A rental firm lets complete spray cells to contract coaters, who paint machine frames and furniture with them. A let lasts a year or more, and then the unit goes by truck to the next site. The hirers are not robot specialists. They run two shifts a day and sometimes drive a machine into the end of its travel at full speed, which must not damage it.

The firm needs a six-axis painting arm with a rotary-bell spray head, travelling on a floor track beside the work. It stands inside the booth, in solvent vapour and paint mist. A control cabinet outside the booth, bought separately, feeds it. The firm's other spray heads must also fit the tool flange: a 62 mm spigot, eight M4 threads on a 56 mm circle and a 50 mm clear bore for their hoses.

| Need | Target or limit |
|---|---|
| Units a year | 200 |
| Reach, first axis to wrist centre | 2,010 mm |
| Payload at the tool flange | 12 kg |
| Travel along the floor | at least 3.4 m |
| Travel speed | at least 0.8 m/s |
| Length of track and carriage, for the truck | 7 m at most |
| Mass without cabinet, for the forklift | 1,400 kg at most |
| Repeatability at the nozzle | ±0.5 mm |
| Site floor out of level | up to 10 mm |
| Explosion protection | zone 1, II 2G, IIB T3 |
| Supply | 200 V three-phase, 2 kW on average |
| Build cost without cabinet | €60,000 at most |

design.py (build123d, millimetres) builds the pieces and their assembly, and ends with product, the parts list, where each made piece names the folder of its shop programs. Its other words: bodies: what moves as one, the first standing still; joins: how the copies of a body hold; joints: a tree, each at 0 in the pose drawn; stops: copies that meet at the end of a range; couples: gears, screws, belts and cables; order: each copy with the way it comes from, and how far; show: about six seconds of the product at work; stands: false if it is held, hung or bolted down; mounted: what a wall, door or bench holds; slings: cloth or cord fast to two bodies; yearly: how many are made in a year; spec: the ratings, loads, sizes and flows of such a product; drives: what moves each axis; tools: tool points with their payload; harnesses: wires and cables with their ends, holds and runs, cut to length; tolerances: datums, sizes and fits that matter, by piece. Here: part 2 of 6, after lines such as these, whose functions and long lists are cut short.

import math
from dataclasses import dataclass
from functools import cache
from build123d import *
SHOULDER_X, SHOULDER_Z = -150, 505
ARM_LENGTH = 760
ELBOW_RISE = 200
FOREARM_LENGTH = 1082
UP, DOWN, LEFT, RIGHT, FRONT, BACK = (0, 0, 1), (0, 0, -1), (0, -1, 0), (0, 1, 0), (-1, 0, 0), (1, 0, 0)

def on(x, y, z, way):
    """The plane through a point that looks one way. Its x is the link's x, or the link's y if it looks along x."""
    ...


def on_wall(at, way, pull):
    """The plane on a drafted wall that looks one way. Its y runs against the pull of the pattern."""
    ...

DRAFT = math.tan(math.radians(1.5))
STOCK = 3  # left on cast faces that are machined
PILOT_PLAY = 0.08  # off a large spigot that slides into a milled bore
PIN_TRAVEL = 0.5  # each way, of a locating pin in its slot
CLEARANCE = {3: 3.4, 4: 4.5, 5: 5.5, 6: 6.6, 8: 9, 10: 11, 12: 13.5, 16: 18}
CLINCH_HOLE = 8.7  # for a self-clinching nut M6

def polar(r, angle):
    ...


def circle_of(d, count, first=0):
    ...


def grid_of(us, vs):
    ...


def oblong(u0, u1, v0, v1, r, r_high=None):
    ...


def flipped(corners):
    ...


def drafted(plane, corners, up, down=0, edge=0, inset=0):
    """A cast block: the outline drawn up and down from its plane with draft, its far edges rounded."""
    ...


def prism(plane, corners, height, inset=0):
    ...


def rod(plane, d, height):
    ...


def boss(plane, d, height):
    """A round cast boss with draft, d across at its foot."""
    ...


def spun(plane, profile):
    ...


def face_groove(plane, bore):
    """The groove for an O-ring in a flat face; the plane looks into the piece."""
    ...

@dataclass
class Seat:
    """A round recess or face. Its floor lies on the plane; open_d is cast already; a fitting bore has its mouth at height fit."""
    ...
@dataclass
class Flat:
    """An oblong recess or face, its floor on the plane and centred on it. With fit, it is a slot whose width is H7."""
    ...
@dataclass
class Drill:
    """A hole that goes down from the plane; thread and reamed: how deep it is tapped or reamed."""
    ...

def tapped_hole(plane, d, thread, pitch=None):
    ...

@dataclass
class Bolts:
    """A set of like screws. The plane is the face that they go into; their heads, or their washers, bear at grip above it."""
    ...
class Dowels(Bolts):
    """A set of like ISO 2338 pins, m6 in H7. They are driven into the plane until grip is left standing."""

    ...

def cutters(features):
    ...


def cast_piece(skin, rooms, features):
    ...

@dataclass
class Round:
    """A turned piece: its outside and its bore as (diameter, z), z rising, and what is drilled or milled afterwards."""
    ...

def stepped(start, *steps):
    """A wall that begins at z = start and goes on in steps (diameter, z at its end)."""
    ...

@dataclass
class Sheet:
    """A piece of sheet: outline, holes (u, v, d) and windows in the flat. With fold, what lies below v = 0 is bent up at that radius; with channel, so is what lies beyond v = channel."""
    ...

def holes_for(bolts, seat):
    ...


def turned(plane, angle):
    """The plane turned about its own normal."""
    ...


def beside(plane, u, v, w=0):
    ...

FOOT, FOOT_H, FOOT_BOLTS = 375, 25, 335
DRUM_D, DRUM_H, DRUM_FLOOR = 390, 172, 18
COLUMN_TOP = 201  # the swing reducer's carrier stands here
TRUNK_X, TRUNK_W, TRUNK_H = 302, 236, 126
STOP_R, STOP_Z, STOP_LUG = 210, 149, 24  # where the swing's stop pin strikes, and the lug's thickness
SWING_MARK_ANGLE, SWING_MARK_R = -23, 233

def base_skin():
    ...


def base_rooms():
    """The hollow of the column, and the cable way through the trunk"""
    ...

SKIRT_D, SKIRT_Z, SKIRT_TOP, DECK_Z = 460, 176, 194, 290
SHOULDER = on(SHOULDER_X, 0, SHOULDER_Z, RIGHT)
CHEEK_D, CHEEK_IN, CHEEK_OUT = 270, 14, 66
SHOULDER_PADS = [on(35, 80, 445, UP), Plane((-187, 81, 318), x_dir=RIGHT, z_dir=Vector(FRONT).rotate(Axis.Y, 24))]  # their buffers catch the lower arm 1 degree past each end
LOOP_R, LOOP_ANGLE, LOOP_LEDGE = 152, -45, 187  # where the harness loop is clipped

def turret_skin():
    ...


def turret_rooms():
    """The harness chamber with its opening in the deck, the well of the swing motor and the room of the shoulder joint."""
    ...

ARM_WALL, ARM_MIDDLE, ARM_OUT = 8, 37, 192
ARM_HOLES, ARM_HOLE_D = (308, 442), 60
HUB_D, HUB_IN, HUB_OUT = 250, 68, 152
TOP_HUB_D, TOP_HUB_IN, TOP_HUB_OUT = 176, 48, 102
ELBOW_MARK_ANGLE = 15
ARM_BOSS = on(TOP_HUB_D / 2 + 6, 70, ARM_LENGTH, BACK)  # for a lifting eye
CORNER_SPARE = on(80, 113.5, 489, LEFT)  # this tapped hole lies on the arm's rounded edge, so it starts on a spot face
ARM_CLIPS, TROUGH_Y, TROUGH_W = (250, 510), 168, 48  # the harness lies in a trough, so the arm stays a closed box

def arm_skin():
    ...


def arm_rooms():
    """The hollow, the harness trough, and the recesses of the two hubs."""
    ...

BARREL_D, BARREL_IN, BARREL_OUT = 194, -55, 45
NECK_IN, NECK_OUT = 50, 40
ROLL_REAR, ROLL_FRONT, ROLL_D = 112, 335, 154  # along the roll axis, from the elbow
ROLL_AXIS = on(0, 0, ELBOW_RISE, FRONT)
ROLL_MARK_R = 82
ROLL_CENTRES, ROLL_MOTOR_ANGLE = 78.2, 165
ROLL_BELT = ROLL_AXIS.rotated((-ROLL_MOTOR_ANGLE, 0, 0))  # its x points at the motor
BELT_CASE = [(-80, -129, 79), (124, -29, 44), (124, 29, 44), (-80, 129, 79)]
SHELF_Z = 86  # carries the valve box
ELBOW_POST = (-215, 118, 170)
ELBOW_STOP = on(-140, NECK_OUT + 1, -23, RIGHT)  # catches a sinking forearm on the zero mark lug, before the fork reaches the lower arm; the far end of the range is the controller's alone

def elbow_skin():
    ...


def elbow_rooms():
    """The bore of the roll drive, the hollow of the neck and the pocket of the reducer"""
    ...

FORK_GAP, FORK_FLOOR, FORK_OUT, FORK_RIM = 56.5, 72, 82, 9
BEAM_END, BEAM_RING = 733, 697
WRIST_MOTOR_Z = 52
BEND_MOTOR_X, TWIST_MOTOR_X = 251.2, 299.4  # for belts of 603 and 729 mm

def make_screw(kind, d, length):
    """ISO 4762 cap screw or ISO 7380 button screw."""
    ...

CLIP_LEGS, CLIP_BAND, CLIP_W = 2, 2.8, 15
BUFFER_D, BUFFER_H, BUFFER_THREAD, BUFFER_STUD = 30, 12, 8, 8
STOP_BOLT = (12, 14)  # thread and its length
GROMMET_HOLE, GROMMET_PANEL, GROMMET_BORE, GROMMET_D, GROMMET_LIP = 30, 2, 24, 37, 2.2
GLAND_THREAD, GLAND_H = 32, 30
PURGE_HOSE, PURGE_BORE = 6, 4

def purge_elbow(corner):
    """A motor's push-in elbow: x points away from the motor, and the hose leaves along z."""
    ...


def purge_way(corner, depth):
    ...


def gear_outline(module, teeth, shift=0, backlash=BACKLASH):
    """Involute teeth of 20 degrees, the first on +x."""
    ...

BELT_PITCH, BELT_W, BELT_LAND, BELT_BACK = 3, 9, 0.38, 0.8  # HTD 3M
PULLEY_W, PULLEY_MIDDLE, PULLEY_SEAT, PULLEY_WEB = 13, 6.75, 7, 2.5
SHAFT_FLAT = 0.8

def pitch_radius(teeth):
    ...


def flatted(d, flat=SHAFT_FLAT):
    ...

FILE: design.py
def make_pulley(teeth, bore, screws=((0, 0),)):
    """Flanged pulley with a blind bore, screwed to the end of its shaft."""
    r = pitch_radius(teeth) - BELT_LAND
    with BuildPart() as pulley:
        with BuildSketch(Plane.XY.offset(1.6)):
            Circle(r)
            with PolarLocations(r - 0.3, teeth):
                Circle(0.98, mode=Mode.SUBTRACT)
        extrude(amount=PULLEY_W - 2.7)
        add([rod(Plane.XY.offset(z), 2 * r + 4, 1.1) for z in (0.5, PULLEY_W - 1.1)])
        add(rod(Plane.XY, bore + 2.5, 1))
        extrude(flatted(bore + 0.02, SHAFT_FLAT if len(screws) == 1 else -1), PULLEY_SEAT, mode=Mode.SUBTRACT)
        add(rod(Plane.XY.offset(PULLEY_SEAT + PULLEY_WEB), bore + 2, PULLEY_W), mode=Mode.SUBTRACT)
        add([rod(on(u, v, 0, UP), CLEARANCE[3], PULLEY_W) for u, v in screws], mode=Mode.SUBTRACT)
        if len(screws) > 1:
            add(rod(Plane.XY, ROLL_BORE, PULLEY_W), mode=Mode.SUBTRACT)
    return pulley.part


def make_belt(first, second, centres):
    """The belt round pulleys of so many teeth, the first at the origin. Its teeth are drawn on the free runs"""
    r1, r2 = pitch_radius(first), pitch_radius(second)
    lean = math.degrees(math.asin((r1 - r2) / centres))
    run = centres * math.cos(math.radians(lean))
    with BuildPart() as belt:
        with BuildSketch():
            for grown, mode in ((BELT_BACK, Mode.ADD), (-BELT_LAND, Mode.SUBTRACT)):
                (x1, y1), (x2, y2) = polar(r1 + grown, 90 - lean), polar(r2 + grown, 90 - lean)
                with BuildLine():
                    ThreePointArc((x1, y1), (-r1 - grown, 0), (x1, -y1))
                    Line((x1, -y1), (centres + x2, -y2))
                    ThreePointArc((centres + x2, -y2), (centres + r2 + grown, 0), (centres + x2, y2))
                    Line((centres + x2, y2), (x1, y1))
                make_face(mode=mode)
            teeth = [Rot(0, 0, -side * lean) * Pos(s, side * (r1 - BELT_LAND - 0.25)) for side in (1, -1) for s in range(12, int(run) - 11, BELT_PITCH)]
            with Locations(teeth):
                Circle(0.88)
        extrude(amount=BELT_W / 2, both=True)
    return belt.part


# ---------------------------------------------------------------- servo motors: flange face on z = 0, shaft along +z
@dataclass
class Motor:
    square: float
    flange: float
    spigot: tuple  # diameter, height
    bolts: tuple  # circle, thread
    ends: tuple  # of stator, brake and encoder, behind the flange face
    cap: float
    shaft: tuple  # diameter, length

    @property
    def large(self):
        return self.square > 100

    @property
    def purged(self):
        """The wrist motors have no purge ports of their own: they stand in the purged motor bay."""
        return self.square > 40

    @property
    def body(self):
        return 118 if self.large else self.square

    def section(self):
        with BuildSketch() as section:
            RectangleRounded(self.body, self.body, 0.1 * self.body)
            if self.large:
                Circle(62, mode=Mode.INTERSECT)
            with PolarLocations(self.bolts[0] / 2 + 1, 4, 45):
                Circle(1.5 * self.bolts[1] + 1 if not self.large else 17, mode=Mode.SUBTRACT)
        return section.sketch

    def sockets(self):
        """Mouths of the power and the encoder socket, with the way that their plugs come out."""
        if self.large:
            return on(self.body / 2 + 5, 0, -self.ends[0] - 15, BACK), on(self.cap / 2 + 8, 0, -self.ends[2] + 15, BACK)
        if self.square > 40:
            return tuple(on(0, -self.body / 2, z, LEFT) for z in (12 - self.ends[1], 10 - self.ends[2]))
        return on(self.body / 2 - 7, 0, -self.ends[2], DOWN), on(7 - self.body / 2, 0, -self.ends[2], DOWN)

    def elbows(self):
        """Corners of the elbows that lead purge air in at the drive end and out of the encoder's cap"""
        out, front, rear = self.body / 2 + 7, -self.flange - 14, 14 - self.ends[2]
        if self.large:
            return on(out, 0, front, RIGHT), on(self.cap / 2 + 2, 22, rear, RIGHT)
        return Plane((-6, -out, front), LEFT, DOWN), Plane((-6, out, rear), RIGHT, UP)  # they lie along the motor, between the screws of its plate

    def stator(self):
        with BuildPart() as stator:
            with BuildSketch():
                RectangleRounded(self.square, self.square, 0.1 * self.square)
                with PolarLocations(self.bolts[0] / 2, 4, 45):
                    Circle(CLEARANCE[self.bolts[1]] / 2, mode=Mode.SUBTRACT)
            extrude(amount=-self.flange)
            extrude(self.section(), -self.ends[0])
            add(rod(Plane.XY, self.spigot[0] - 0.03, self.spigot[1]))
            if self.large:
                with BuildSketch(Plane.XY.offset(-self.flange - 4)):  # cooling grooves
                    with PolarLocations(self.body / 2, 4):
                        with GridLocations(1, 16, 1, 4):
                            Circle(4)
                extrude(amount=-self.ends[0], mode=Mode.SUBTRACT)
            if self.purged:
                add(purge_elbow(self.elbows()[0]))
                add(purge_way(self.elbows()[0], 0.4 * self.body), mode=Mode.SUBTRACT)
            add(rod(Plane.XY.offset(-self.ends[0]), 0.56 * self.body + 1, self.ends[0] - self.flange), mode=Mode.SUBTRACT)
            add(rod(Plane.XY.offset(-self.flange), self.shaft[0] + 0.1, 30), mode=Mode.SUBTRACT)
        return stator.part

    def brake(self):
        with BuildPart() as brake:
            back = Plane.XY.offset(-self.ends[1])
            extrude(back * self.section(), self.ends[1] - self.ends[0])
            if self.large:
                with BuildSketch(back):  # fins
                    with PolarLocations(62, 36, 5):
                        Rectangle(12, 4)
                extrude(amount=12, mode=Mode.SUBTRACT)
                add(prism(self.sockets()[0].offset(-14), oblong(-14, 14, -14, 14, 3), 14))
                with Locations([on(u, v, -self.ends[1], DOWN) for u, v in circle_of(98, 4, 45)]):
                    add(make_screw("Cap screw", 4, 8))
            add(rod(back, self.shaft[0] + 0.1, self.ends[1]), mode=Mode.SUBTRACT)
            add(rod(back.offset(9), 0.7 * self.body + 2, 6), mode=Mode.SUBTRACT)
            if self.purged:
                add(rod(beside(back, -0.2 * self.body, 0), PURGE_BORE, self.ends[1]), mode=Mode.SUBTRACT)  # air duct
        return brake.part

    def encoder(self):
        with BuildPart() as encoder:
            back = Plane.XY.offset(-self.ends[2])
            if self.large:
                add(spun(back, [(0, 0), (self.cap - 2, 0, 4), (self.cap, self.ends[2] - self.ends[1]), (0, self.ends[2] - self.ends[1])]))
                add(prism(self.sockets()[1].offset(-14), oblong(-12, 12, -12, 12, 3), 14))
                heads = [on(u, v, 3 - self.ends[2], DOWN) for u, v in circle_of(self.cap - 20, 4, 45)]
                add([rod(seat, 9, 4) for seat in heads], mode=Mode.SUBTRACT)
                with Locations(heads):
                    add(make_screw("Button screw", 4, 8))
            else:
                extrude(back * self.section(), self.ends[2] - self.ends[1])
            if self.purged:
                add(purge_elbow(self.elbows()[1]))
                add(purge_way(self.elbows()[1], 0.4 * self.cap), mode=Mode.SUBTRACT)
            add(rod(back.offset(8), 0.7 * self.cap, self.ends[2]), mode=Mode.SUBTRACT)
        return encoder.part

    def rotor(self):
        d, length = self.shaft
        with BuildPart() as rotor:
            add(rod(Plane.XY.offset(-self.ends[1] - 6), d, self.ends[1] + 6 + length - (0 if self.large else PULLEY_SEAT)))
            add(rod(Plane.XY.offset(2 - self.ends[0]), 0.56 * self.body, self.ends[0] - self.flange - 4))  # magnets
            add(rod(Plane.XY.offset(10 - self.ends[1]), 0.7 * self.body, 4))  # brake disc
            add(rod(Plane.XY.offset(-self.ends[1] - 7), 0.6 * self.cap, 2))  # code disc
            if self.large:
                add(prism(Plane.XY.offset(9), oblong(0, d / 2 + 2.5, -3, 3, 0), length - 11))  # key 6 x 6
            else:
                extrude(flatted(d), length)
            add(self.end_tap().cutter(), mode=Mode.SUBTRACT)
        return rotor.part

    def end_tap(self):
        return tapped_hole(Plane.XY.offset(self.shaft[1]), *((6, 18) if self.large else (3, 8)))

    def screws(self, seat, length):
        return Bolts(self.bolts[1], length, seat.reverse(), circle_of(self.bolts[0], 4, 45), self.flange)


MAIN_MOTOR = Motor(130, 12, (110, 5), (145, 8), (98, 132, 170), 80, (22, 33))
ELBOW_MOTOR = Motor(130, 12, (110, 5), (145, 8), (46, 78, 112), 80, (22, 33))
ROLL_SERVO = Motor(60, 6.5, (50, 3), (70, 5), (58, 84, 104), 56, (14, 22))
WRIST_SERVO = Motor(40, 5, (30, 2.5), (46, 4), (56, 82, 100), 38, (8, 11.5))


# ---------------------------------------------------------------- cycloidal reducers: the carrier's face on z = 0
MESH = (14, 32)  # the spur gears of the first stage lie between these heights


@dataclass
class Cycloid:
    carrier_d: float
    barrel_d: float
    flange_d: float
    flange: tuple  # z of its two faces
    height: float
    case_bolts: tuple  # circle, thread, length
    carrier_bolts: tuple
    face_rings: tuple  # bores of the O-rings that the carrier's face takes

    def case_screws(self, seat):
        circle, d, length = self.case_bolts
        return Bolts(d, length, seat.offset(self.flange[1]).reverse(), circle_of(circle, 16, 11.25), self.flange[1] - self.flange[0])

    def carrier_screws(self, seat, grip, washers=False):
        circle, d, length = self.carrier_bolts
        return Bolts(d, length, seat.reverse(), circle_of(circle, 12, 15), grip, washers=washers)

    @property
    def o_ring_z(self):
        return self.flange[1] + 10

    def case(self, taps=()):
        groove = [(self.barrel_d - PILOT_PLAY, self.o_ring_z - 1.4), (self.barrel_d - 3.1, self.o_ring_z + 1.4)]
        outside = stepped(8, (self.barrel_d - PILOT_PLAY, self.flange[0]), (self.flange_d, self.flange[1]), *groove, (self.barrel_d - PILOT_PLAY, self.height))
        with BuildPart() as case:
            add(Round(outside, stepped(8, (self.carrier_d + 0.1, 30.1), (26, 36), (40, self.height - 7), (self.carrier_d, self.height)), [*self.case_screws(Plane.XY).clear(), *taps]).part())
            add(Round(stepped(MESH[0], (38, MESH[1])), stepped(MESH[0], (26, MESH[1]))).part())
        return case.part

    def carrier_taps(self):
        return self.carrier_screws(Plane.XY, 20).tapped()

    def carrier(self):
        with BuildPart() as carrier:
            add(Round(stepped(0, (self.carrier_d - PILOT_PLAY, 30)), stepped(0, (26, 12), (40, 30)), self.carrier_taps()).part())
            add([face_groove(Plane.XY, bore) for bore in self.face_rings], mode=Mode.SUBTRACT)
        return carrier.part


MAIN_REDUCER = Cycloid(158, 186, 221, (26, 46), 76, (204, 8, 35), (120, 10, 40), (90, 140))
ELBOW_REDUCER = Cycloid(118, 134, 159, (22, 40), 62, (147, 6, 30), (88, 8, 35), (47,))
INPUT_HUB = 35


def input_screw(tip):
    grip = tip - MAIN_MOTOR.shaft[1]
    return Bolts(6, 10 * math.ceil(grip / 10 + 1), Plane.XY.offset(MAIN_MOTOR.shaft[1]), [(0, 0)], grip)


def make_input_gear(tip):
    """Keyed to the motor's shaft; z = 0 is the motor's flange face, and the teeth end at tip."""
    width = MESH[1] - MESH[0]
    with BuildPart() as gear:
        add(Round(stepped(6, (INPUT_HUB, 42), (17, tip - width + 2))).part())
        extrude(Plane.XY.offset(tip - width) * gear_outline(1.5, 14), width)
        add(rod(Plane.XY, MAIN_MOTOR.shaft[0] + 0.02, MAIN_MOTOR.shaft[1]), mode=Mode.SUBTRACT)
        add(prism(Plane.XY, oblong(0, 13.8, -3.01, 3.01, 0), MAIN_MOTOR.shaft[1]), mode=Mode.SUBTRACT)
        add(cutters(input_screw(tip).clear()), mode=Mode.SUBTRACT)
    return gear.part


# ---------------------------------------------------------------- pieces that several joints share
ADAPTER_D, ADAPTER_T = 186, 18
SEAL_DEPTH = 14  # of the input gear's lip seal, under the motor's flange face


def adapter_screws(seat):
    return Bolts(5, 20, seat.offset(ADAPTER_T).reverse(), circle_of(173, 6, 30), 12)


def motor_recess(seat, through):
    """Spigot bore, seal bore and passage for a large motor."""
    return [Seat(seat.offset(6).reverse(), 110, 6, 34, fit=6), Seat(seat.offset(SEAL_DEPTH).reverse(), 52, 8, 34, fit=8), Seat(seat.offset(through).reverse(), 40, through - SEAL_DEPTH, 34)]


def grease_port(plane, depth):
    return [Drill(plane, 10, 12, 10, 1), Drill(plane, 5, depth)]


ADAPTER_PORTS = [on(u, 0, 0, DOWN) for u in (-73, 73)]
MOTOR_ADAPTER = Round(stepped(0, (ADAPTER_D - PILOT_PLAY, ADAPTER_T), (MAIN_REDUCER.carrier_d - PILOT_PLAY, 19.6), (154.9, 22.4), (MAIN_REDUCER.carrier_d - PILOT_PLAY, 24)), stepped(0, (110, 6), (52, SEAL_DEPTH), (40, 24)),
                      adapter_screws(Plane.XY).clear(sunk=6) + MAIN_MOTOR.screws(Plane.XY, 25).tapped() + [cut for port in ADAPTER_PORTS for cut in grease_port(port, 25)], 0.3)


def make_motor_adapter():
    return MOTOR_ADAPTER.part()


def buffer_thread(seat):
    return tapped_hole(seat, BUFFER_THREAD, BUFFER_STUD + 0.5)


def spare_thread(seat, d):
    """A tapped hole in a cast face, for the user's own brackets."""
    return tapped_hole(seat.offset(2), d, 2 * d)


def stop_thread(seat):
    return tapped_hole(seat, STOP_BOLT[0], STOP_BOLT[1] + 3)


# At an axis's zero a 3 mm key drops into the slots of both its marks
ZERO_MARK = Sheet(3, [(-11, -6, 2), (11, -6, 2), (11, 16, 2), (1.5, 16, 0), (1.5, 11, 0), (-1.5, 11, 0), (-1.5, 16, 0), (-11, 16, 2)], [(u, 0, CLEARANCE[4]) for u in (-5.5, 5.5)])


def make_zero_mark():
    return ZERO_MARK.part()


def mark_screws(seat):
    return Bolts(4, 8, seat, [hole[:2] for hole in ZERO_MARK.holes], ZERO_MARK.thickness, "Button screw")


def clip_screw(seat):
    return Bolts(6, 10, seat, [(0, 0)], CLIP_LEGS)


# ---------------------------------------------------------------- base, connector plate, battery box
SWING_SEAT = Plane.XY.offset(COLUMN_TOP)
SWING_CARRIER_SCREWS = MAIN_REDUCER.carrier_screws(SWING_SEAT, 22)
BASE_SCREWS = Bolts(16, 45, Plane.XY, grid_of(*[(-FOOT_BOLTS / 2, FOOT_BOLTS / 2)] * 2), FOOT_H)
BASE_CLIP = turned(on(*polar(LOOP_R - 19, LOOP_ANGLE), DRUM_FLOOR, UP), LOOP_ANGLE + 180)
BASE_DOWELS = Dowels(12, 30, Plane.XY, grid_of((-133, 133), (-FOOT_BOLTS / 2,)), 15)  # their holes in the foot narrow above them, which keeps them captive
# The first dowel places the base in a reamed hole; the second clocks it in a slot that points at the first
BASE_SLOT = Flat(BASE_DOWELS.planes(BASE_DOWELS.grip + 1)[1].reverse(), BASE_DOWELS.d + 2 * PIN_TRAVEL, BASE_DOWELS.d, BASE_DOWELS.grip + 1, 5, fit=True)
SWING_BUFFERS = [on_wall((STOP_R, way[1] * (STOP_LUG / 2 - (STOP_Z - TRUNK_H) * DRAFT), STOP_Z), way, UP) for way in (LEFT, RIGHT)]
BASE_MARK = turned(on(*polar(SWING_MARK_R + 15, SWING_MARK_ANGLE), TRUNK_H + 2, UP), SWING_MARK_ANGLE + 90)
COLUMN_PORTS = [on(u, v, COLUMN_TOP - 24, DOWN) for u, v in circle_of(64, 3)]  # for jacking the reducer off its seat
CLAMP_HOLES = circle_of(260, 4, 15)  # in the trough's floor, to hold the casting on the mill

PANEL = on(TRUNK_X, 0, 64, BACK)
PANEL_T = 5
PANEL_SCREWS = Bolts(6, 16, PANEL, grid_of((-106, 106), (-50, 0, 50)), PANEL_T)
SOCKETS = [beside(PANEL, u, 0, PANEL_T) for u in (-56, 30)]
SOCKET_SCREWS = [Bolts(4, 10, seat, grid_of((-16, 16), (-41.5, 41.5)), 5.5) for seat in SOCKETS]  # rectangular connector, size 10B
TERMINAL_T = 1  # of a ring terminal
EARTH_BAR, EARTH_WAYS, EARTH_PITCH = beside(PANEL, 76, 2).reverse(), 8, 7
EARTH_SCREWS = Bolts(4, 12, EARTH_BAR, [(0, -33), (0, 33)], 8)
CONNECTOR_PLATE = Sheet(PANEL_T, oblong(-115, 115, -61, 61, 5), holes_for(PANEL_SCREWS, PANEL), [oblong(s.origin.Y - 18, s.origin.Y + 18, -33, 33, 3) for s in SOCKETS],
                        [hole for screws in (*SOCKET_SCREWS, EARTH_SCREWS) for hole in screws.tapped(PANEL, PANEL_T)])
HOOD_GLAND = Plane((0, -8, 76), x_dir=BACK, z_dir=(0, -0.25, 1))
HOOD_GLAND_L = 42


def make_connector_plate():
    return CONNECTOR_PLATE.part()


def make_earth_bar():
    """Its clamping screws are left out"""
    with BuildPart() as bar:
        add(prism(Plane.XY, oblong(-5, 5, -38, 38, 0), EARTH_SCREWS.grip))
        add(cutters(EARTH_SCREWS.clear(EARTH_BAR)), mode=Mode.SUBTRACT)
        with Locations(Plane.XY.offset(EARTH_SCREWS.grip)):
            with GridLocations(1, EARTH_PITCH, 1, EARTH_WAYS):
                Hole(2, 6)
    return bar.part


def make_panel_socket():
    with BuildPart() as socket:
        add(prism(Plane.XY, oblong(-21.5, 21.5, -46.5, 46.5, 4), SOCKET_SCREWS[0].grip))
        add(prism(Plane.XY, oblong(-21, 21, -36, 36, 5), 26))
        add(prism(Plane.XY.offset(-14), oblong(-17, 17, -30, 30, 2), 14))
        add(cutters(SOCKET_SCREWS[0].clear(SOCKETS[0])), mode=Mode.SUBTRACT)
    return socket.part


def make_plug_hood():
    with BuildPart() as hood:
        add(prism(on(-21.5, 0, 0, BACK), [(-36.5, 26, 0), (36.5, 26, 0), (36.5, 90, 34), (-36.5, 78, 8)], 43))
        fillet(hood.edges().filter_by(Plane.YZ).filter_by_position(Axis.Z, 27, 100), 4)
        with BuildSketch(HOOD_GLAND):
            RegularPolygon(17, 6, major_radius=False)
        extrude(amount=HOOD_GLAND_L - 14)
        add(spun(HOOD_GLAND, [(0, 0), (31, 0), (31, HOOD_GLAND_L, 5), (0, HOOD_GLAND_L)]))
        add([prism(on(-24, v, 34, BACK), oblong(-6, 6, -7, 7, 3), 48) for v in (-22, 22)])  # locking levers
    return hood.part


CELL_BOX = on(272, 0, TRUNK_H, UP)
CELL_BOX_SHAPE, CELL_BOX_H, CELL_BOX_FLOOR = oblong(-30, 30, -112, 112, 6), 74, 9
CELL_BOX_SCREWS = Bolts(6, 20, CELL_BOX, [(0, -84), (0, 84)], CELL_BOX_FLOOR)
CELL_LID_SCREWS = Bolts(4, 10, CELL_BOX.offset(CELL_BOX_H), grid_of((-18, 18), (-103, 103)), 2, "Button screw")
BOARD = beside(CELL_BOX, 0, -38, CELL_BOX_FLOOR + 6)
BOARD_W, BOARD_L, BOARD_T = 36, 64, 1.6
BOARD_SCREWS = Bolts(3, 8, BOARD, grid_of((-13.5, 13.5), (-27.5, 27.5)), BOARD_T)
CELL_CLIP = beside(CELL_BOX, 11, 50, CELL_BOX_FLOOR)
CELL_D, CELL_L = 15, 50
LEAD_HOLE = beside(CELL_BOX, 0, 10, CELL_BOX_FLOOR)
AIR_PORTS = SPARE_PORT, MONITOR_PORT, PURGE_PORT = [on(28, v, 38, BACK) for v in (-40, 0, 70)]  # the spray head's air runs outside the arm
PORT_SEAT = Plane(CELL_BOX.location * on_wall((CELL_BOX_SHAPE[1][0] - 40 * DRAFT, 0, 38), BACK, UP).location)
PORT_SCREWS = Bolts(4, 8, PORT_SEAT, grid_of((-102, 102), (-16, 26)), 2, "Button screw")
PORT_PLATE = Sheet(PORT_SCREWS.grip, oblong(-107, 107, -34, 35, 3), [*holes_for(PORT_SCREWS, PORT_SEAT), *((-port.origin.Y, 0, 17) for port in AIR_PORTS)])
CELL_BOX_CUTS = [Flat(on(0, 0, 0, DOWN), 130, 300, STOCK), Flat(Plane.XY.offset(CELL_BOX_H), 130, 300, 2), *CELL_BOX_SCREWS.clear(CELL_BOX), *CELL_LID_SCREWS.tapped(CELL_BOX),
                 *BOARD_SCREWS.tapped(CELL_BOX), *clip_screw(CELL_CLIP).tapped(CELL_BOX, CELL_BOX_FLOOR), Drill(on(0, LEAD_HOLE.origin.Y, CELL_BOX_FLOOR, UP), 20, CELL_BOX_FLOOR + 1),
                 *(cut for port in AIR_PORTS for cut in (Drill(port.offset(2), 16, 2, flat=True), Drill(port, 10, 9, 8, 1)))]
BATTERY_LID = Sheet(2, oblong(-28, 28, -110, 110, 4), holes_for(CELL_LID_SCREWS, CELL_BOX))


def cell_box_skin():
    with BuildPart() as skin:
        add(drafted(Plane.XY.offset(-2), CELL_BOX_SHAPE, CELL_BOX_H + 4))
        add(drafted(on(0, 0, CELL_BOX_H + 2, DOWN), oblong(-23.5, 23.5, -97, 97, 8), CELL_BOX_H + 2 - CELL_BOX_FLOOR, edge=2), mode=Mode.SUBTRACT)
        add([boss(plane, 8, 7) for plane in BOARD_SCREWS.planes(-7, CELL_BOX)])
    return skin.part


def make_battery_box():
    return cast_piece(cell_box_skin(), [], CELL_BOX_CUTS + PORT_SCREWS.tapped(CELL_BOX))


def make_port_plate():
    return PORT_PLATE.part()


def make_battery_lid():
    return BATTERY_LID.part()


def make_battery_board():
    return Sheet(BOARD_T, oblong(-BOARD_W / 2, BOARD_W / 2, -BOARD_L / 2, BOARD_L / 2, 0), [(u, v, 3.2) for u, v in BOARD_SCREWS.spots]).part()


BASE_CUTS = [Flat(on(55, 0, 0, DOWN), 620, 420, STOCK), *SWING_CARRIER_SCREWS.clear(sunk=3), tapped_hole(BASE_CLIP.offset(-DRUM_FLOOR).reverse(), 6, DRUM_FLOOR + 2),
             Seat(SWING_SEAT.offset(4), 180, STOCK, 140), Seat(SWING_SEAT, MAIN_REDUCER.carrier_d, 4 + STOCK, fit=4), Flat(on(278.5, 0, TRUNK_H, UP), 75, 290, 2, 10),
             *BASE_SCREWS.clear(sunk=1), BASE_DOWELS.sockets()[0], BASE_SLOT, *(Drill(plane.reverse(), 9, FOOT_H + 2) for plane in BASE_DOWELS.planes(0)), *CELL_BOX_SCREWS.tapped(), Drill(LEAD_HOLE.offset(-CELL_BOX_FLOOR), 20, 18),
             Flat(PANEL, 350, 150, 4), *PANEL_SCREWS.tapped()]
BASE_HOLES = [Drill(port, 10, 32, 12, 1) for port in COLUMN_PORTS] + [Drill(on(u, v, -STOCK, DOWN), 9, DRUM_FLOOR + 5) for u, v in CLAMP_HOLES]
BASE_TAPS = [*(buffer_thread(seat) for seat in SWING_BUFFERS), *mark_screws(BASE_MARK).tapped()]


def make_base():
    return cast_piece(base_skin(), base_rooms(), BASE_CUTS + BASE_HOLES + BASE_TAPS)


# ---------------------------------------------------------------- swing and shoulder joints
SWING_CASE_SCREWS = MAIN_REDUCER.case_screws(SWING_SEAT)
SWING_ADAPTER = on(0, 0, COLUMN_TOP + MAIN_REDUCER.height + ADAPTER_T, DOWN)
ADAPTER_TAPS = adapter_screws(SWING_ADAPTER).tapped(SWING_SEAT)
SWING_MOTOR = turned(SWING_ADAPTER, 90)
SHOULDER_Y = 62  # face of the reducer's carrier
SHOULDER_CARRIER_SCREWS = MAIN_REDUCER.carrier_screws(SHOULDER.offset(SHOULDER_Y), 22)
SHOULDER_MOTOR = SHOULDER.offset(CHEEK_IN - ADAPTER_T)
TURRET_MARKS = [on_wall((*polar(SWING_MARK_R - 12 * DRAFT, SWING_MARK_ANGLE), SKIRT_Z + 9), (*polar(1, SWING_MARK_ANGLE), 0), UP), on_wall((SHOULDER_X, 48, SHOULDER_Z + 166 - 16 * DRAFT), UP, LEFT)]
CHEEK_PORT = on(SHOULDER_X - 27, 6, SHOULDER_Z + 121, LEFT)

RING_T = 5
SKIRT_RING = Plane.XY.offset(SKIRT_Z - RING_T)
SKIRT_SCREWS, BLIND_SCREWS = (Bolts(6, 16, on(0, 0, SKIRT_Z, DOWN), [polar(219, a) for a in angles], RING_T, "Button screw") for angles in ((30, 60, 90, 120, 150, 210, 240), (285, 345)))
STOP_PIN_SEAT = Seat(on(-STOP_R, 0, SKIRT_Z + 40, DOWN), 24, 40, fit=40)
STOP_PIN = Round(stepped(0, (STOP_PIN_SEAT.d + 0.04, 40), (STOP_PIN_SEAT.d - 0.2, 80)), edge=1)  # it bears 36 kN, four times the drive's peak
LABYRINTH_RING = Sheet(RING_T, oblong(-228, 228, -228, 228, 227.9), [(0, 0, 386), (-STOP_R, 0, STOP_PIN_SEAT.d + 0.4), *(hole for screws in (SKIRT_SCREWS, BLIND_SCREWS) for hole in holes_for(screws, SKIRT_RING))])

LIFT_T, LIFT_BEND, LIFT_L, LIFT_H = 6, 8, 312, 88
LIFT_FLOOR = turned(on(20, -166, DECK_Z, UP), 71)
LIFT_SEAT = Plane(LIFT_FLOOR.location * Pos(LIFT_L, 0, LIFT_T + LIFT_BEND) * Rot(90, 180, 0))
LIFT_SCREWS = Bolts(10, 20, LIFT_FLOOR, [(22, 28), (LIFT_L - 24, 28)], LIFT_T)
LIFTING_BRACKET = Sheet(LIFT_T, [(0, -46, 8), (48, -46, 8), (48, 36, 10), (250, 36, 10), (250, -46, 8), (LIFT_L, -46, 8), (LIFT_L, LIFT_H, 10), (0, LIFT_H, 10)],
                        [(26, 64, 22), (LIFT_L - 22, 64, 22)], features=LIFT_SCREWS.clear(LIFT_SEAT), fold=LIFT_BEND)

DECK_TOP, DECK_T = Plane.XY.offset(DECK_Z), 2
DECK_SCREWS = Bolts(5, 12, DECK_TOP, [(72, -140), (118, -141), (184, -78), (213, -12), (203, 52), (178, 112), (138, 162), (82, 232), (60, 176)], DECK_T, "Button screw")
HOOD = beside(LIFT_FLOOR, 108, -62, DECK_T)
HOOD_SCREWS = Bolts(4, 12, HOOD.offset(-DECK_T), [(-50, 16), (50, 16)], DECK_T + 4, "Button screw")
HOOD_HOLE = (123, -92)
INSERT_W, INSERT_EDGE = 40, (61.4, 78.1)  # the cover slides round the laid harness by a slot, and an insert closes the slot
INSERT_SCREWS = Bolts(5, 12, DECK_TOP, [(85, HOOD_HOLE[1] + v) for v in (-10, 10)], DECK_T, "Button screw")


def split_hole(side, play):
    """The edge from the slot's one end round half of the grommet's hole to its other end."""
    (u, v), r, w = HOOD_HOLE, GROMMET_HOLE / 2, INSERT_W / 2 - play
    half = [(u - play, w, 0), (u - play, r, 0), (u + side * r, r, r - 0.1 - play)]
    return [(INSERT_EDGE[0], v - w, 1), *((x, v - y, edge) for x, y, edge in half), *((x, v + y, edge) for x, y, edge in half[::-1]), (INSERT_EDGE[1], v + w, 1)]


DECK_COVER = Sheet(DECK_T, [(46, -149, 6), (149, -149, 56), (235, -15, 150), (174, 156, 186), (104, 190, 0), (86, 252, 16), (48, 252, 8), (48, 162, 8), (128, 138, 4), (104, -10, 80), *split_hole(1, 0)[::-1]], holes_for(DECK_SCREWS, DECK_TOP) + holes_for(HOOD_SCREWS, DECK_TOP))
DECK_INSERT = Sheet(DECK_T, split_hole(-1, 0.3), holes_for(INSERT_SCREWS, DECK_TOP))
DECK_GLAND = on(10, 172, DECK_Z, UP)
STAY_FOOT, STANDOFF_H = Plane((174.3, -115.9, 262), x_dir=polar(1, 58), z_dir=(*polar(1, -32), DRAFT)), 20
STAY_SCREWS = Bolts(6, 16, STAY_FOOT.offset(STANDOFF_H), [(0, -14), (0, 14)], 8)
STAY_CLIP = beside(STAY_SCREWS.plane, 0, 150, STAY_SCREWS.grip)
CONDUIT_STAY = Sheet(STAY_SCREWS.grip, oblong(-12, 12, -26, 162, 5), features=STAY_SCREWS.clear(STAY_SCREWS.plane) + clip_screw(STAY_CLIP).tapped(STAY_SCREWS.plane))  # behind the conduit
TURRET_CLIP = turned(on(*polar(LOOP_R + 20, LOOP_ANGLE), LOOP_LEDGE, UP), LOOP_ANGLE)

TURRET_CUTS = [Flat(on(0, 0, SKIRT_Z, DOWN), SKIRT_D + 20, SKIRT_D + 20, STOCK), Seat(SWING_CASE_SCREWS.plane, 224, 30, 180), Seat(on(0, 0, DECK_Z + 3, DOWN), ADAPTER_D, 46, 180, fit=46),
               *SWING_CASE_SCREWS.tapped(), *SKIRT_SCREWS.tapped(through=20), *BLIND_SCREWS.tapped(), tapped_hole(TURRET_CLIP.offset(SKIRT_Z - LOOP_LEDGE).reverse(), 6, 13), STOP_PIN_SEAT,
               Seat(SHOULDER.offset(CHEEK_OUT), CHEEK_D + 4, 2, 130), Seat(SHOULDER.offset(SHOULDER_Y), MAIN_REDUCER.carrier_d, 6, 38, fit=4), Seat(SHOULDER.offset(36), 44, 26, 38),
               Seat(SHOULDER.offset(CHEEK_IN).reverse(), ADAPTER_D + 2, STOCK, 152), Seat(SHOULDER.offset(40).reverse(), MAIN_REDUCER.carrier_d, 26, 38, fit=26),
               *SHOULDER_CARRIER_SCREWS.clear(), *adapter_screws(SHOULDER_MOTOR).tapped(), Drill(CHEEK_PORT.offset(2), 16, 2, flat=True), Drill(CHEEK_PORT, 10, 12, 10, 1)]
TURRET_HOLES = [*LIFT_SCREWS.tapped(through=18), *DECK_SCREWS.tapped(), *INSERT_SCREWS.tapped(), tapped_hole(DECK_GLAND, GLAND_THREAD, 19, 1.5), *(hole for seat in TURRET_MARKS for hole in mark_screws(seat).tapped()),
                *(tapped_hole(plane, 6, 17) for plane in STAY_SCREWS.planes(-STANDOFF_H)), *HOOD_SCREWS.tapped(), *map(buffer_thread, SHOULDER_PADS),
                *(spare_thread(on(SHOULDER_X + u, 30, SHOULDER_Z + 151, LEFT), 5) for u in (-22, 22)),
                *(spare_thread(beside(SHOULDER.reverse(), *polar(108, a), -19), 5) for a in (20, 75, 130)), *(spare_thread(on(x, -153, z, LEFT), 6) for x, z in grid_of((-97, 97), (250, 274)))]
SKIRT_SINKS = [Drill(plane.reverse(), 10, 4) for plane in SKIRT_SCREWS.planes(SKIRT_Z - SKIRT_TOP)]


def make_turret():
    return cast_piece(turret_skin(), turret_rooms(), TURRET_CUTS + TURRET_HOLES + SKIRT_SINKS)


def make_stop_pin():
    return STOP_PIN.part()


def make_labyrinth_ring():
    return LABYRINTH_RING.part()


def make_lifting_bracket():
    return LIFTING_BRACKET.part()


def make_deck_cover():
    return DECK_COVER.part()


def make_deck_insert():
    return DECK_INSERT.part()


def make_conduit_stay():
    return CONDUIT_STAY.part()


def make_lead_hood():
    side = [(-40, 0, 0), (42, 0, 0), (42, 42, 0), (-24, 42, 4), (-40, 28, 4)]
    with BuildPart() as hood:
        add(prism(on(-43, 0, 0, BACK), side, 86))
        add(prism(Plane.XY, oblong(-57, 57, 8, 24, 5), HOOD_SCREWS.grip - DECK_T))
        add(prism(on(-40, 0, 0, BACK), [(-37, -1, 0), (43, -1, 0), (43, 39, 0), (-23, 39, 3), (-37, 27, 3)], 80), mode=Mode.SUBTRACT)
        add(cutters(HOOD_SCREWS.clear(HOOD)), mode=Mode.SUBTRACT)
    return hood.part


# ---------------------------------------------------------------- lower arm and elbow joint
ARM_SEAT = on(0, SHOULDER_Y, 0, RIGHT)
SHOULDER_CASE_SCREWS = MAIN_REDUCER.case_screws(ARM_SEAT)
ELBOW_Y = 52  # face of the reducer's carrier
ELBOW_CARRIER_SCREWS = ELBOW_REDUCER.carrier_screws(on(0, ELBOW_Y, ARM_LENGTH, LEFT), 20, washers=True)  # at 22 kN each they grip 1740 N m, with 115 MPa under a washer
HUB_CAP_SEAT = on(0, TOP_HUB_OUT, ARM_LENGTH, RIGHT)
HUB_CAP_SCREWS = Bolts(5, 12, HUB_CAP_SEAT, circle_of(126, 6), 3, "Button screw")
HUB_CAP = Sheet(3, oblong(-70, 70, -70, 70, 69.9), holes_for(HUB_CAP_SCREWS, HUB_CAP_SEAT))
ARM_COVER_SEAT = on(ARM_MIDDLE, ARM_OUT + 1, 396, RIGHT)
ARM_COVER_SCREWS = Bolts(5, 12, ARM_COVER_SEAT, grid_of((-44, 44), (-116, 0, 116)), 4, "Button screw")
HARNESS_CLIPS = [turned(on(ARM_MIDDLE - 18, TROUGH_Y, z, RIGHT), 180) for z in ARM_CLIPS]
CONDUIT_CLIPS = [turned(beside(ARM_COVER_SEAT, -21, v, 4), 180) for v in (95, 35)]
ARM_COVER = Sheet(4, oblong(-53, 53, -131, 131, 9), holes_for(ARM_COVER_SCREWS, ARM_COVER_SEAT), features=[Drill(clip_screw(seat).planes(0, ARM_COVER_SEAT)[0], CLINCH_HOLE, 5) for seat in CONDUIT_CLIPS])
ARM_MARKS = [turned(on(0, HUB_IN + 4, 181, LEFT), 180), beside(turned(on(0, TOP_HUB_IN + 4, ARM_LENGTH, LEFT), ELBOW_MARK_ANGLE), 0, -145)]
ARM_SPARES = [spare_thread(on(x, 108, z, LEFT), 6) for x, z in ((-2, 481), (-12, 274), (70, 267), (-7, 366), (-6, 512))]
ARM_SPARES += [Seat(CORNER_SPARE, 10, 7), tapped_hole(CORNER_SPARE, 6, 13)]
EYE_THREAD = tapped_hole(ARM_BOSS, 10, 16)
# Plugged grease outlets of the two reducers, and drains of the trough; on the router the arm is screwed down through them
ARM_PORTS = [on(0, HUB_OUT, 60, RIGHT), on(0, HUB_OUT, -60, RIGHT), on(0, ELBOW_Y + 22, ARM_LENGTH, RIGHT)]
TROUGH_DRAINS = [on(ARM_MIDDLE, TROUGH_Y, z, RIGHT) for z in ARM_HOLES]
ARM_PORT_HOLES = [Drill(port, 10, 28, 11, 1) for port in ARM_PORTS] + [Drill(drain, CLEARANCE[6], ARM_WALL + 1) for drain in TROUGH_DRAINS]
ARM_CUTS = [Seat(on(0, HUB_IN, 0, LEFT), HUB_D + 8, STOCK, 216), Seat(SHOULDER_CASE_SCREWS.plane, 223, 40, 180), Seat(on(0, 139, 0, LEFT), MAIN_REDUCER.barrel_d, 31, 180, fit=31),
            *SHOULDER_CASE_SCREWS.tapped(), Seat(on(0, TOP_HUB_IN, ARM_LENGTH, LEFT), TOP_HUB_D + 6, STOCK, 100), Seat(on(0, ELBOW_Y, ARM_LENGTH, LEFT), ELBOW_REDUCER.carrier_d, 4 + STOCK, fit=4),
            *(hole for seat in ARM_MARKS for hole in mark_screws(seat).tapped()),
            Seat(HUB_CAP_SEAT, 144, 14, 100), *ELBOW_CARRIER_SCREWS.clear(sunk=4), *HUB_CAP_SCREWS.tapped(),
            Flat(ARM_COVER_SEAT, 140, 380, 2), *ARM_COVER_SCREWS.tapped(through=14), *(hole for seat in HARNESS_CLIPS for hole in clip_screw(seat).tapped()), *ARM_SPARES]


def make_lower_arm():
    return cast_piece(arm_skin(), arm_rooms(), [*ARM_CUTS, *ARM_PORT_HOLES, EYE_THREAD])


def make_arm_cover():
    return ARM_COVER.part()


def make_hub_cap():
    return HUB_CAP.part()


ELBOW_SEAT = on(0, ELBOW_Y, 0, LEFT)
ELBOW_CASE_SCREWS = ELBOW_REDUCER.case_screws(ELBOW_SEAT)
ELBOW_MOTOR_SEAT = turned(on(0, BARREL_IN, 0, RIGHT), 180)
# Each input gear is as long as it takes to mesh over its whole width: the shoulder's comes in through the carrier, the others through the case
GEAR_TIPS = {"Main input gear": SWING_MOTOR.origin.Z - COLUMN_TOP - MESH[0], "Shoulder input gear": SHOULDER_Y + MESH[1] - SHOULDER_MOTOR.origin.Y,
             "Elbow input gear": ELBOW_Y - MESH[0] - BARREL_IN, "Gearbox sun gear": 80}
ELBOW_PORTS = [on(0, -31, 0, way).offset(94) for way in (BACK, UP)]
ELBOW_CLIP, BARREL_CLIP = turned(on(*ELBOW_POST, RIGHT), 128), on(-4, 6, BARREL_D / 2 - 1, UP)
ELBOW_MARKS = [Plane(Rot(0, -ELBOW_MARK_ANGLE, 0) * turned(on_wall((0, 27, 27 * DRAFT - 130), DOWN, RIGHT), 180).location), turned(on(13 - ROLL_FRONT, 0, ELBOW_RISE + ROLL_MARK_R, UP), 90)]
ELBOW_TAPS = [*(hole for seat in ELBOW_MARKS for hole in mark_screws(seat).tapped()), *(spare_thread(Plane(Rot(0, a, 0) * on(BARREL_D / 2 - 1, -38, 0, BACK).location), 6) for a in (35, 60)),
              *(spare_thread(beside(on(0, BARREL_IN, 0, LEFT), *polar(82, a)), 6) for a in (-10, -70)), *(spare_thread(on(112, 4, z, BACK), 6) for z in (16, 52))]
NECK_SEAT = on(0, NECK_OUT, 0, RIGHT)
NECK_SCREWS = Bolts(4, 10, NECK_SEAT, [(-114, 4), (-104, -66), (-158, -108), (-228, -104), (-204, -54)], 2, "Button screw")
NECK_COVER = Sheet(2, flipped([(-108, -16, 6), (-96, 70, 6), (-154, 115, 6), (-240, 112, 6), (-210, 48, 10)]), holes_for(NECK_SCREWS, NECK_SEAT))
USER_SEAT = turned(on(-168, -NECK_IN, 54, LEFT), -36)
USER_T = 6
USER_SCREWS = Bolts(4, 12, USER_SEAT, grid_of((-40, 40), (-15, 15)), USER_T, "Button screw")
USER_PORTS = [beside(USER_SEAT, u, 0, USER_T) for u in (-30, 30)]
USER_PLATE = Sheet(USER_T, oblong(-47, 47, -22, 22, 5), features=[*USER_SCREWS.clear(USER_SEAT), tapped_hole(Plane.XY.offset(USER_T), 20, USER_T + 3, 1.5), *(tapped_hole(on(u, 0, USER_T, UP), 10, USER_T + 2, 1) for u in (-30, 30))])

# ---------------------------------------------------------------- roll joint, along its axis from the elbow
ROLL_BORE, HOSE_WAY = 55, 50
ROLL_FLANGE, ROLL_OUTPUT, ROLL_BEARING, ROLL_SEAL = 168, 210, 308, 325
ROLL_JOINT = FOREARM_LENGTH - BEAM_END
ROLL_PULLEY = 116
ROLL_JOURNAL, ROLL_LAND = 99.97, 105  # ground. The journal slides into its bearing and sets in retaining compound, so the reducer alone places the shaft
ROLL_TEETH = (50, 80)
ROLL_CASE_SCREWS = Bolts(5, 20, ROLL_AXIS.offset(ROLL_FLANGE).reverse(), circle_of(122, 12), 12)
ROLL_SHAFT_SCREWS = Bolts(5, 16, on(0, 0, ROLL_OUTPUT, UP), circle_of(72, 8), 8)
ROLL_PULLEY_SCREWS = Bolts(3, 8, on(0, 0, ROLL_PULLEY + 2 * PULLEY_MIDDLE - PULLEY_SEAT, DOWN), circle_of(61, 4), PULLEY_WEB)
ROLL_SHAFT_SEAT = on(FOREARM_LENGTH, 0, 0, FRONT)  # in the forearm's frame
FOREARM_SCREW_ANGLES = (0, 50, 105, 180, 255, 310)
FOREARM_SCREWS = Bolts(8, 40, on(BEAM_END, 0, 0, FRONT), [polar(66, a) for a in FOREARM_SCREW_ANGLES], 25, washers=True)  # 20 kN each: 105 MPa under a washer
FOREARM_DOWEL = Dowels(6, 16, FOREARM_SCREWS.plane, [polar(66, 140)], 8)
BELT_COVER_SEAT = ROLL_BELT.offset(ROLL_REAR).reverse()
BELT_COVER_SCREWS = Bolts(5, 16, BELT_COVER_SEAT, [(-73, 0), *grid_of((-37, 32), (-64, 64))], 5)
BRIDGE_SCREWS = Bolts(5, 16, BELT_COVER_SEAT, [(58, -53.5), (58, 53.5), (117, 0)], 5)
BELT_SEAM = 49  # the cover comes off alone, and leaves the motor in place and the belt open to the hand
GUIDE_FROM, GUIDE_TO, GUIDE_LIP = ROLL_REAR - 6, ROLL_OUTPUT + 11, 3
GUIDE_D, GUIDE_SEAT_D = 52, 56  # the steel tube is borne at both ends, 1.5 clear of the wave generator; the cover's play takes 0.4 of that at most
GUIDE_SEAT = ROLL_BELT.offset(GUIDE_FROM - GUIDE_LIP)
GUIDE_SCREWS = Bolts(4, 8, BELT_COVER_SEAT.offset(5), circle_of(66, 3, 60), 4)
ROLL_MOTOR_SEAT = beside(GUIDE_SEAT, ROLL_CENTRES, 0, -2)
ROLL_PLATE_SCREWS = Bolts(4, 10, beside(BELT_COVER_SEAT, ROLL_CENTRES, 0, 5), grid_of((-18, 6), (-37, 37)), 6)
ROLL_PORTS = [on(-x, 0, ELBOW_RISE + 73, UP) for x in (230, 275)]


def slots(spots, d):
    """Slots that give a motor plate 4 mm of travel to tighten its belt."""
    return [oblong(u - d / 2 - 2, u + d / 2 + 2, v - d / 2, v + d / 2, d / 2 - 0.1) for u, v in spots]


def belt_case_edge(u):
    """The two corners where a cut across the belt case meets its outline."""
    (u0, v0, _), (u1, v1, _) = BELT_CASE[:2]
    v = v0 + (v1 - v0) * (u - u0) / (u1 - u0)
    return [(u, v, 1), (u, -v, 1)]


BELT_COVER = Sheet(BELT_COVER_SCREWS.grip, [BELT_CASE[0], *belt_case_edge(BELT_SEAM - 0.3), BELT_CASE[3]], [(0, 0, GUIDE_SEAT_D + 0.2), *holes_for(BELT_COVER_SCREWS, BELT_COVER_SEAT)], features=GUIDE_SCREWS.tapped(BELT_COVER_SEAT, 5))
PULLEY_SLOT = [(BELT_SEAM, 28, 1), (ROLL_CENTRES + 28, 28, 27), (ROLL_CENTRES + 28, -28, 27), (BELT_SEAM, -28, 1)]
ROLL_MOTOR_BRIDGE = Sheet(BRIDGE_SCREWS.grip, [belt_case_edge(BELT_SEAM)[0], *BELT_CASE[1:3], belt_case_edge(BELT_SEAM)[1], *PULLEY_SLOT], holes_for(BRIDGE_SCREWS, BELT_COVER_SEAT), features=ROLL_PLATE_SCREWS.tapped(BELT_COVER_SEAT, 5))
ROLL_MOTOR_PLATE = Sheet(ROLL_PLATE_SCREWS.grip, oblong(-32, 32, -44, 44, 8), [(0, 0, 50.3)], slots(ROLL_PLATE_SCREWS.spots, CLEARANCE[4]), ROLL_SERVO.screws(Plane.XY, 12).tapped())
# The lips of collar and bush shut the tube in, and keep the hoses off its ends
GUIDE_COLLAR = Round(stepped(0, (76, GUIDE_SCREWS.grip), (GUIDE_SEAT_D, 9)), [(HOSE_WAY + 4, 0), *stepped(2, (HOSE_WAY, GUIDE_LIP), (GUIDE_D - 0.08, 9))], GUIDE_SCREWS.clear(GUIDE_SEAT), 0.3)
GUIDE_BUSH = Round(stepped(ROLL_OUTPUT + 1, (GUIDE_SEAT_D + 0.08, ROLL_OUTPUT + 8), (62, GUIDE_TO + 1 + GUIDE_LIP)),
                   [*stepped(ROLL_OUTPUT + 1, (GUIDE_D + 0.3, GUIDE_TO + 1), (HOSE_WAY, GUIDE_TO + 2)), (HOSE_WAY + 4, GUIDE_TO + 1 + GUIDE_LIP)], edge=0.3)
ROLL_SHAFT = Round(stepped(ROLL_OUTPUT - 3, (99, ROLL_BEARING - 3)) + stepped(ROLL_BEARING - 1, (ROLL_JOURNAL, ROLL_SEAL - 3)) + stepped(ROLL_SEAL + 1, (ROLL_LAND, ROLL_FRONT + 2), (150, ROLL_JOINT), (100 - PILOT_PLAY, ROLL_JOINT + 3)),
                   stepped(ROLL_OUTPUT - 3, (92, ROLL_OUTPUT), (GUIDE_SEAT_D, ROLL_OUTPUT + 8), (86, ROLL_JOINT + 3)), [Drill(plane.reverse(), CLEARANCE[5], 9) for plane in ROLL_SHAFT_SCREWS.planes(0)] + FOREARM_SCREWS.tapped(ROLL_SHAFT_SEAT, 12) + FOREARM_DOWEL.seats(ROLL_SHAFT_SEAT))
ROLL_CASE = Round(stepped(146, (110 - PILOT_PLAY, ROLL_FLANGE - 12), (132, ROLL_FLANGE), (110 - PILOT_PLAY, 202)), stepped(146, (66.1, 160), (92.1, 202)), ROLL_CASE_SCREWS.clear(ROLL_AXIS))
ROLL_RING = Round(stepped(160.1, (91.97, ROLL_OUTPUT)), stepped(160.1, (80.1, 190), (56, ROLL_OUTPUT)), ROLL_SHAFT_SCREWS.tapped())
ROLL_GENERATOR = Round(stepped(ROLL_PULLEY_SCREWS.plane.origin.Z, (66, 164), (80, 176), (66, 188)), stepped(ROLL_PULLEY_SCREWS.plane.origin.Z, (ROLL_BORE, 188)), ROLL_PULLEY_SCREWS.tapped())

SHELF = on(87, 0, SHELF_Z, UP)
SHELF_SCREWS = Bolts(6, 16, SHELF, grid_of((-12, 12), (-10, 14)), 6)
ELBOW_CUTS = [Seat(ELBOW_MOTOR_SEAT.reverse(), BARREL_D, STOCK, 34), *motor_recess(ELBOW_MOTOR_SEAT, 23), *ELBOW_MOTOR.screws(ELBOW_MOTOR_SEAT, 25).tapped(),
              *USER_SCREWS.tapped(through=9), Drill(USER_SEAT, 24, 9), *(Drill(port.offset(-USER_T), 12, 9) for port in USER_PORTS),
              Seat(on(0, BARREL_OUT, 0, RIGHT), BARREL_D + 2, STOCK, 154), Seat(ELBOW_CASE_SCREWS.plane, 161, 33, 130), Seat(on(0, -12, 0, RIGHT), ELBOW_REDUCER.barrel_d, 24, 130, fit=24),
              *ELBOW_CASE_SCREWS.tapped(), *NECK_SCREWS.tapped(), stop_thread(ELBOW_STOP), Drill(ELBOW_CLIP.offset(2), 32, 2, flat=True), *clip_screw(ELBOW_CLIP).tapped(),
              Flat(beside(BELT_COVER_SEAT, 22, 0), 260, 170, STOCK), Seat(ROLL_CASE_SCREWS.plane, 134, 56, 104), Seat(ROLL_AXIS.offset(206).reverse(), 110, 38, 104, fit=38),
              *ROLL_CASE_SCREWS.tapped(), *BELT_COVER_SCREWS.tapped(), *BRIDGE_SCREWS.tapped(), Flat(ELBOW_MARKS[1], 44, 40, 2, 10),
              Seat(ROLL_AXIS.offset(ROLL_FRONT), ROLL_D + 4, STOCK, 112), Seat(ROLL_AXIS.offset(ROLL_SEAL), 130, 10, 112, fit=10), Seat(ROLL_AXIS.offset(ROLL_BEARING), 124.98, 17, 112, fit=17),
              Flat(SHELF, 76, 120, 2, 10), Drill(BARREL_CLIP.offset(3), 40, 3, flat=True), *clip_screw(BARREL_CLIP).tapped(), *SHELF_SCREWS.tapped(), *(cut for port in ROLL_PORTS for cut in (Drill(port.offset(2), 16, 2, flat=True), Drill(port, 10, 12, 10, 1))),
              *(cut for port in ELBOW_PORTS for cut in (Drill(port.offset(4), 16, 4, flat=True), *grease_port(port, 34)))]


def make_elbow_housing():
    return cast_piece(elbow_skin(), elbow_rooms(), ELBOW_CUTS + ELBOW_TAPS)


def make_neck_cover():
    return NECK_COVER.part()


def make_user_plate():
    return USER_PLATE.part()


def make_belt_cover():
    return BELT_COVER.part()


def make_roll_motor_bridge():
    return ROLL_MOTOR_BRIDGE.part()


def make_roll_motor_plate():
    return ROLL_MOTOR_PLATE.part()


def make_guide_tube():
    with BuildPart() as tube:
        with BuildSketch(Plane.XY.offset(GUIDE_FROM)):
            Circle(GUIDE_D / 2)
            Circle(HOSE_WAY / 2, mode=Mode.SUBTRACT)
        extrude(amount=GUIDE_TO - GUIDE_FROM)
    return tube.part


def make_guide_collar():
    return GUIDE_COLLAR.part()


def make_guide_bush():
    return GUIDE_BUSH.part()


def make_roll_shaft():
    return ROLL_SHAFT.part()


# ---------------------------------------------------------------- bend joint: z runs from the wrist centre to the right
BEND_SIDE, TWIST_SIDE = on(0, 0, 0, RIGHT), on(0, 0, 0, LEFT)
CUP_FOOT, SPLINE_SEAT, SPLINE_TOP, HOUSING_SEAT, EAR_BEARING = 40, 59.5, 66, 63, 42.5
CUP_PILOT, CUP_RECESS = 31, 1.5  # H7: it centres the flexspline
PLATE_SEAT, PULLEY_FACE = 70, 74.5
# Of each thin bearing only the ring that turns with the wrist is pressed, which takes 0.007 at most of its 0.018 to 0.036 of clearance (C3); its other ring slides into place.
# The small bearings lose 0.006 of their 0.008 to 0.023.
BEND_JOURNAL, TRUNNION_JOURNAL, SMALL_JOURNAL = 49.985, 45.007, 8.002  # ground: g5, k5, j5
BEND_LAND, TRUNNION_LAND, BEND_SPIGOT = 60, 45, 65.97  # ground
TRUNNION_SPIGOT = TRUNNION_LAND - 0.02  # the seal's land runs on into the wrist body, and centres the trunnion
SEAT_688, SEAT_698, SEAT_6809, SEAT_6810 = 16.005, 18.995, 58.01, 64.986  # H6, K6, H6, M6
# The bend shaft's bearings are pressed onto it at the bench. The inner one passes the flexspline's bore, and both outer rings slide into their seats, between whose shoulders the shaft floats
CUP_BORE, SHAFT_FLOAT = 16.6, 0.2
BEND_TEETH, TWIST_TEETH = (30, 30), (20, 60)
CUP_SCREWS = Bolts(4, 12, Plane.XY.offset(CUP_FOOT), circle_of(24, 8), 4.5)  # they grip 65 N m
SPLINE_SCREWS = Bolts(3, 10, Plane.XY.offset(SPLINE_SEAT), circle_of(54, 12), SPLINE_TOP - SPLINE_SEAT, "Button screw")
HOUSING_SCREWS = Bolts(3, 12, BEND_SIDE.offset(HOUSING_SEAT), circle_of(73, 8, 22.5), 6)
BEND_HOUSING = Round(stepped(EAR_BEARING, (BEND_JOURNAL, EAR_BEARING + 7), (55, EAR_BEARING + 7.8), (BEND_LAND, FORK_GAP), (BEND_SPIGOT, HOUSING_SEAT), (79.8, SPLINE_TOP)), stepped(EAR_BEARING, (45, SPLINE_SEAT), (60, SPLINE_TOP)),
                     SPLINE_SCREWS.tapped() + [Drill(p, CLEARANCE[3], 4) for p in HOUSING_SCREWS.planes(3, BEND_SIDE)], 0.3)
BEARING_SUPPORT = Round(stepped(SPLINE_TOP, (79.95, 69), (66, 74)), stepped(SPLINE_TOP, (62, 68), (SEAT_688, 73), (13, 74)), [Drill(p, CLEARANCE[3], 4) for p in HOUSING_SCREWS.planes(6, BEND_SIDE)], 0.3)
SHAFT_END = PULLEY_FACE + PULLEY_SEAT
BEND_SHAFT = Round(stepped(CUP_FOOT - 5, (SMALL_JOURNAL, CUP_FOOT), (10, 46), (11.5, SPLINE_SEAT), (10, 68), (SMALL_JOURNAL, SHAFT_END)), edge=0.2, features=[
    tapped_hole(Plane.XY.offset(SHAFT_END), 3, 7), Flat(on(5 - SHAFT_FLAT, 0, SPLINE_SEAT + 5, BACK), 24, 10, 1, 3), Flat(on(4 - SHAFT_FLAT, 0, PULLEY_FACE + 5, BACK), 24, 10, 1, 3)])
CIRCULAR_SPLINE = Round(stepped(SPLINE_SEAT, (59.98, SPLINE_TOP)), stepped(SPLINE_SEAT, (43.2, SPLINE_TOP)), SPLINE_SCREWS.clear(), 0.3)
FLEXSPLINE = Round([(CUP_PILOT - 0.01, CUP_FOOT), (CUP_PILOT - 0.01, 43), (40, 43), (42.4, 44.5), (42.4, 59), (43.1, SPLINE_SEAT), (43.1, SPLINE_TOP)],
                   [(CUP_BORE, CUP_FOOT), (CUP_BORE, 44.5), (31, 44.5), (31, 43.6), (39.4, 43.6), (41.4, 44.8), (41.4, SPLINE_TOP)], CUP_SCREWS.clear(), 0.1)


def make_wave_generator():
    with BuildPart() as generator:
        add(Round(stepped(SPLINE_SEAT, (41.3, SPLINE_TOP - 0.3), (18, 67.5), (10.5, 68)), edge=0.2).part())
        extrude(flatted(10.02), 70, mode=Mode.SUBTRACT)
    return generator.part


def make_bend_housing():
    return BEND_HOUSING.part()


def make_bearing_support():
    return BEARING_SUPPORT.part()


def make_bend_shaft():
    return BEND_SHAFT.part()


WRIST_MOTOR_SEATS = [on(BEND_MOTOR_X, PLATE_SEAT, WRIST_MOTOR_Z, RIGHT), on(TWIST_MOTOR_X, -PLATE_SEAT, WRIST_MOTOR_Z, LEFT)]
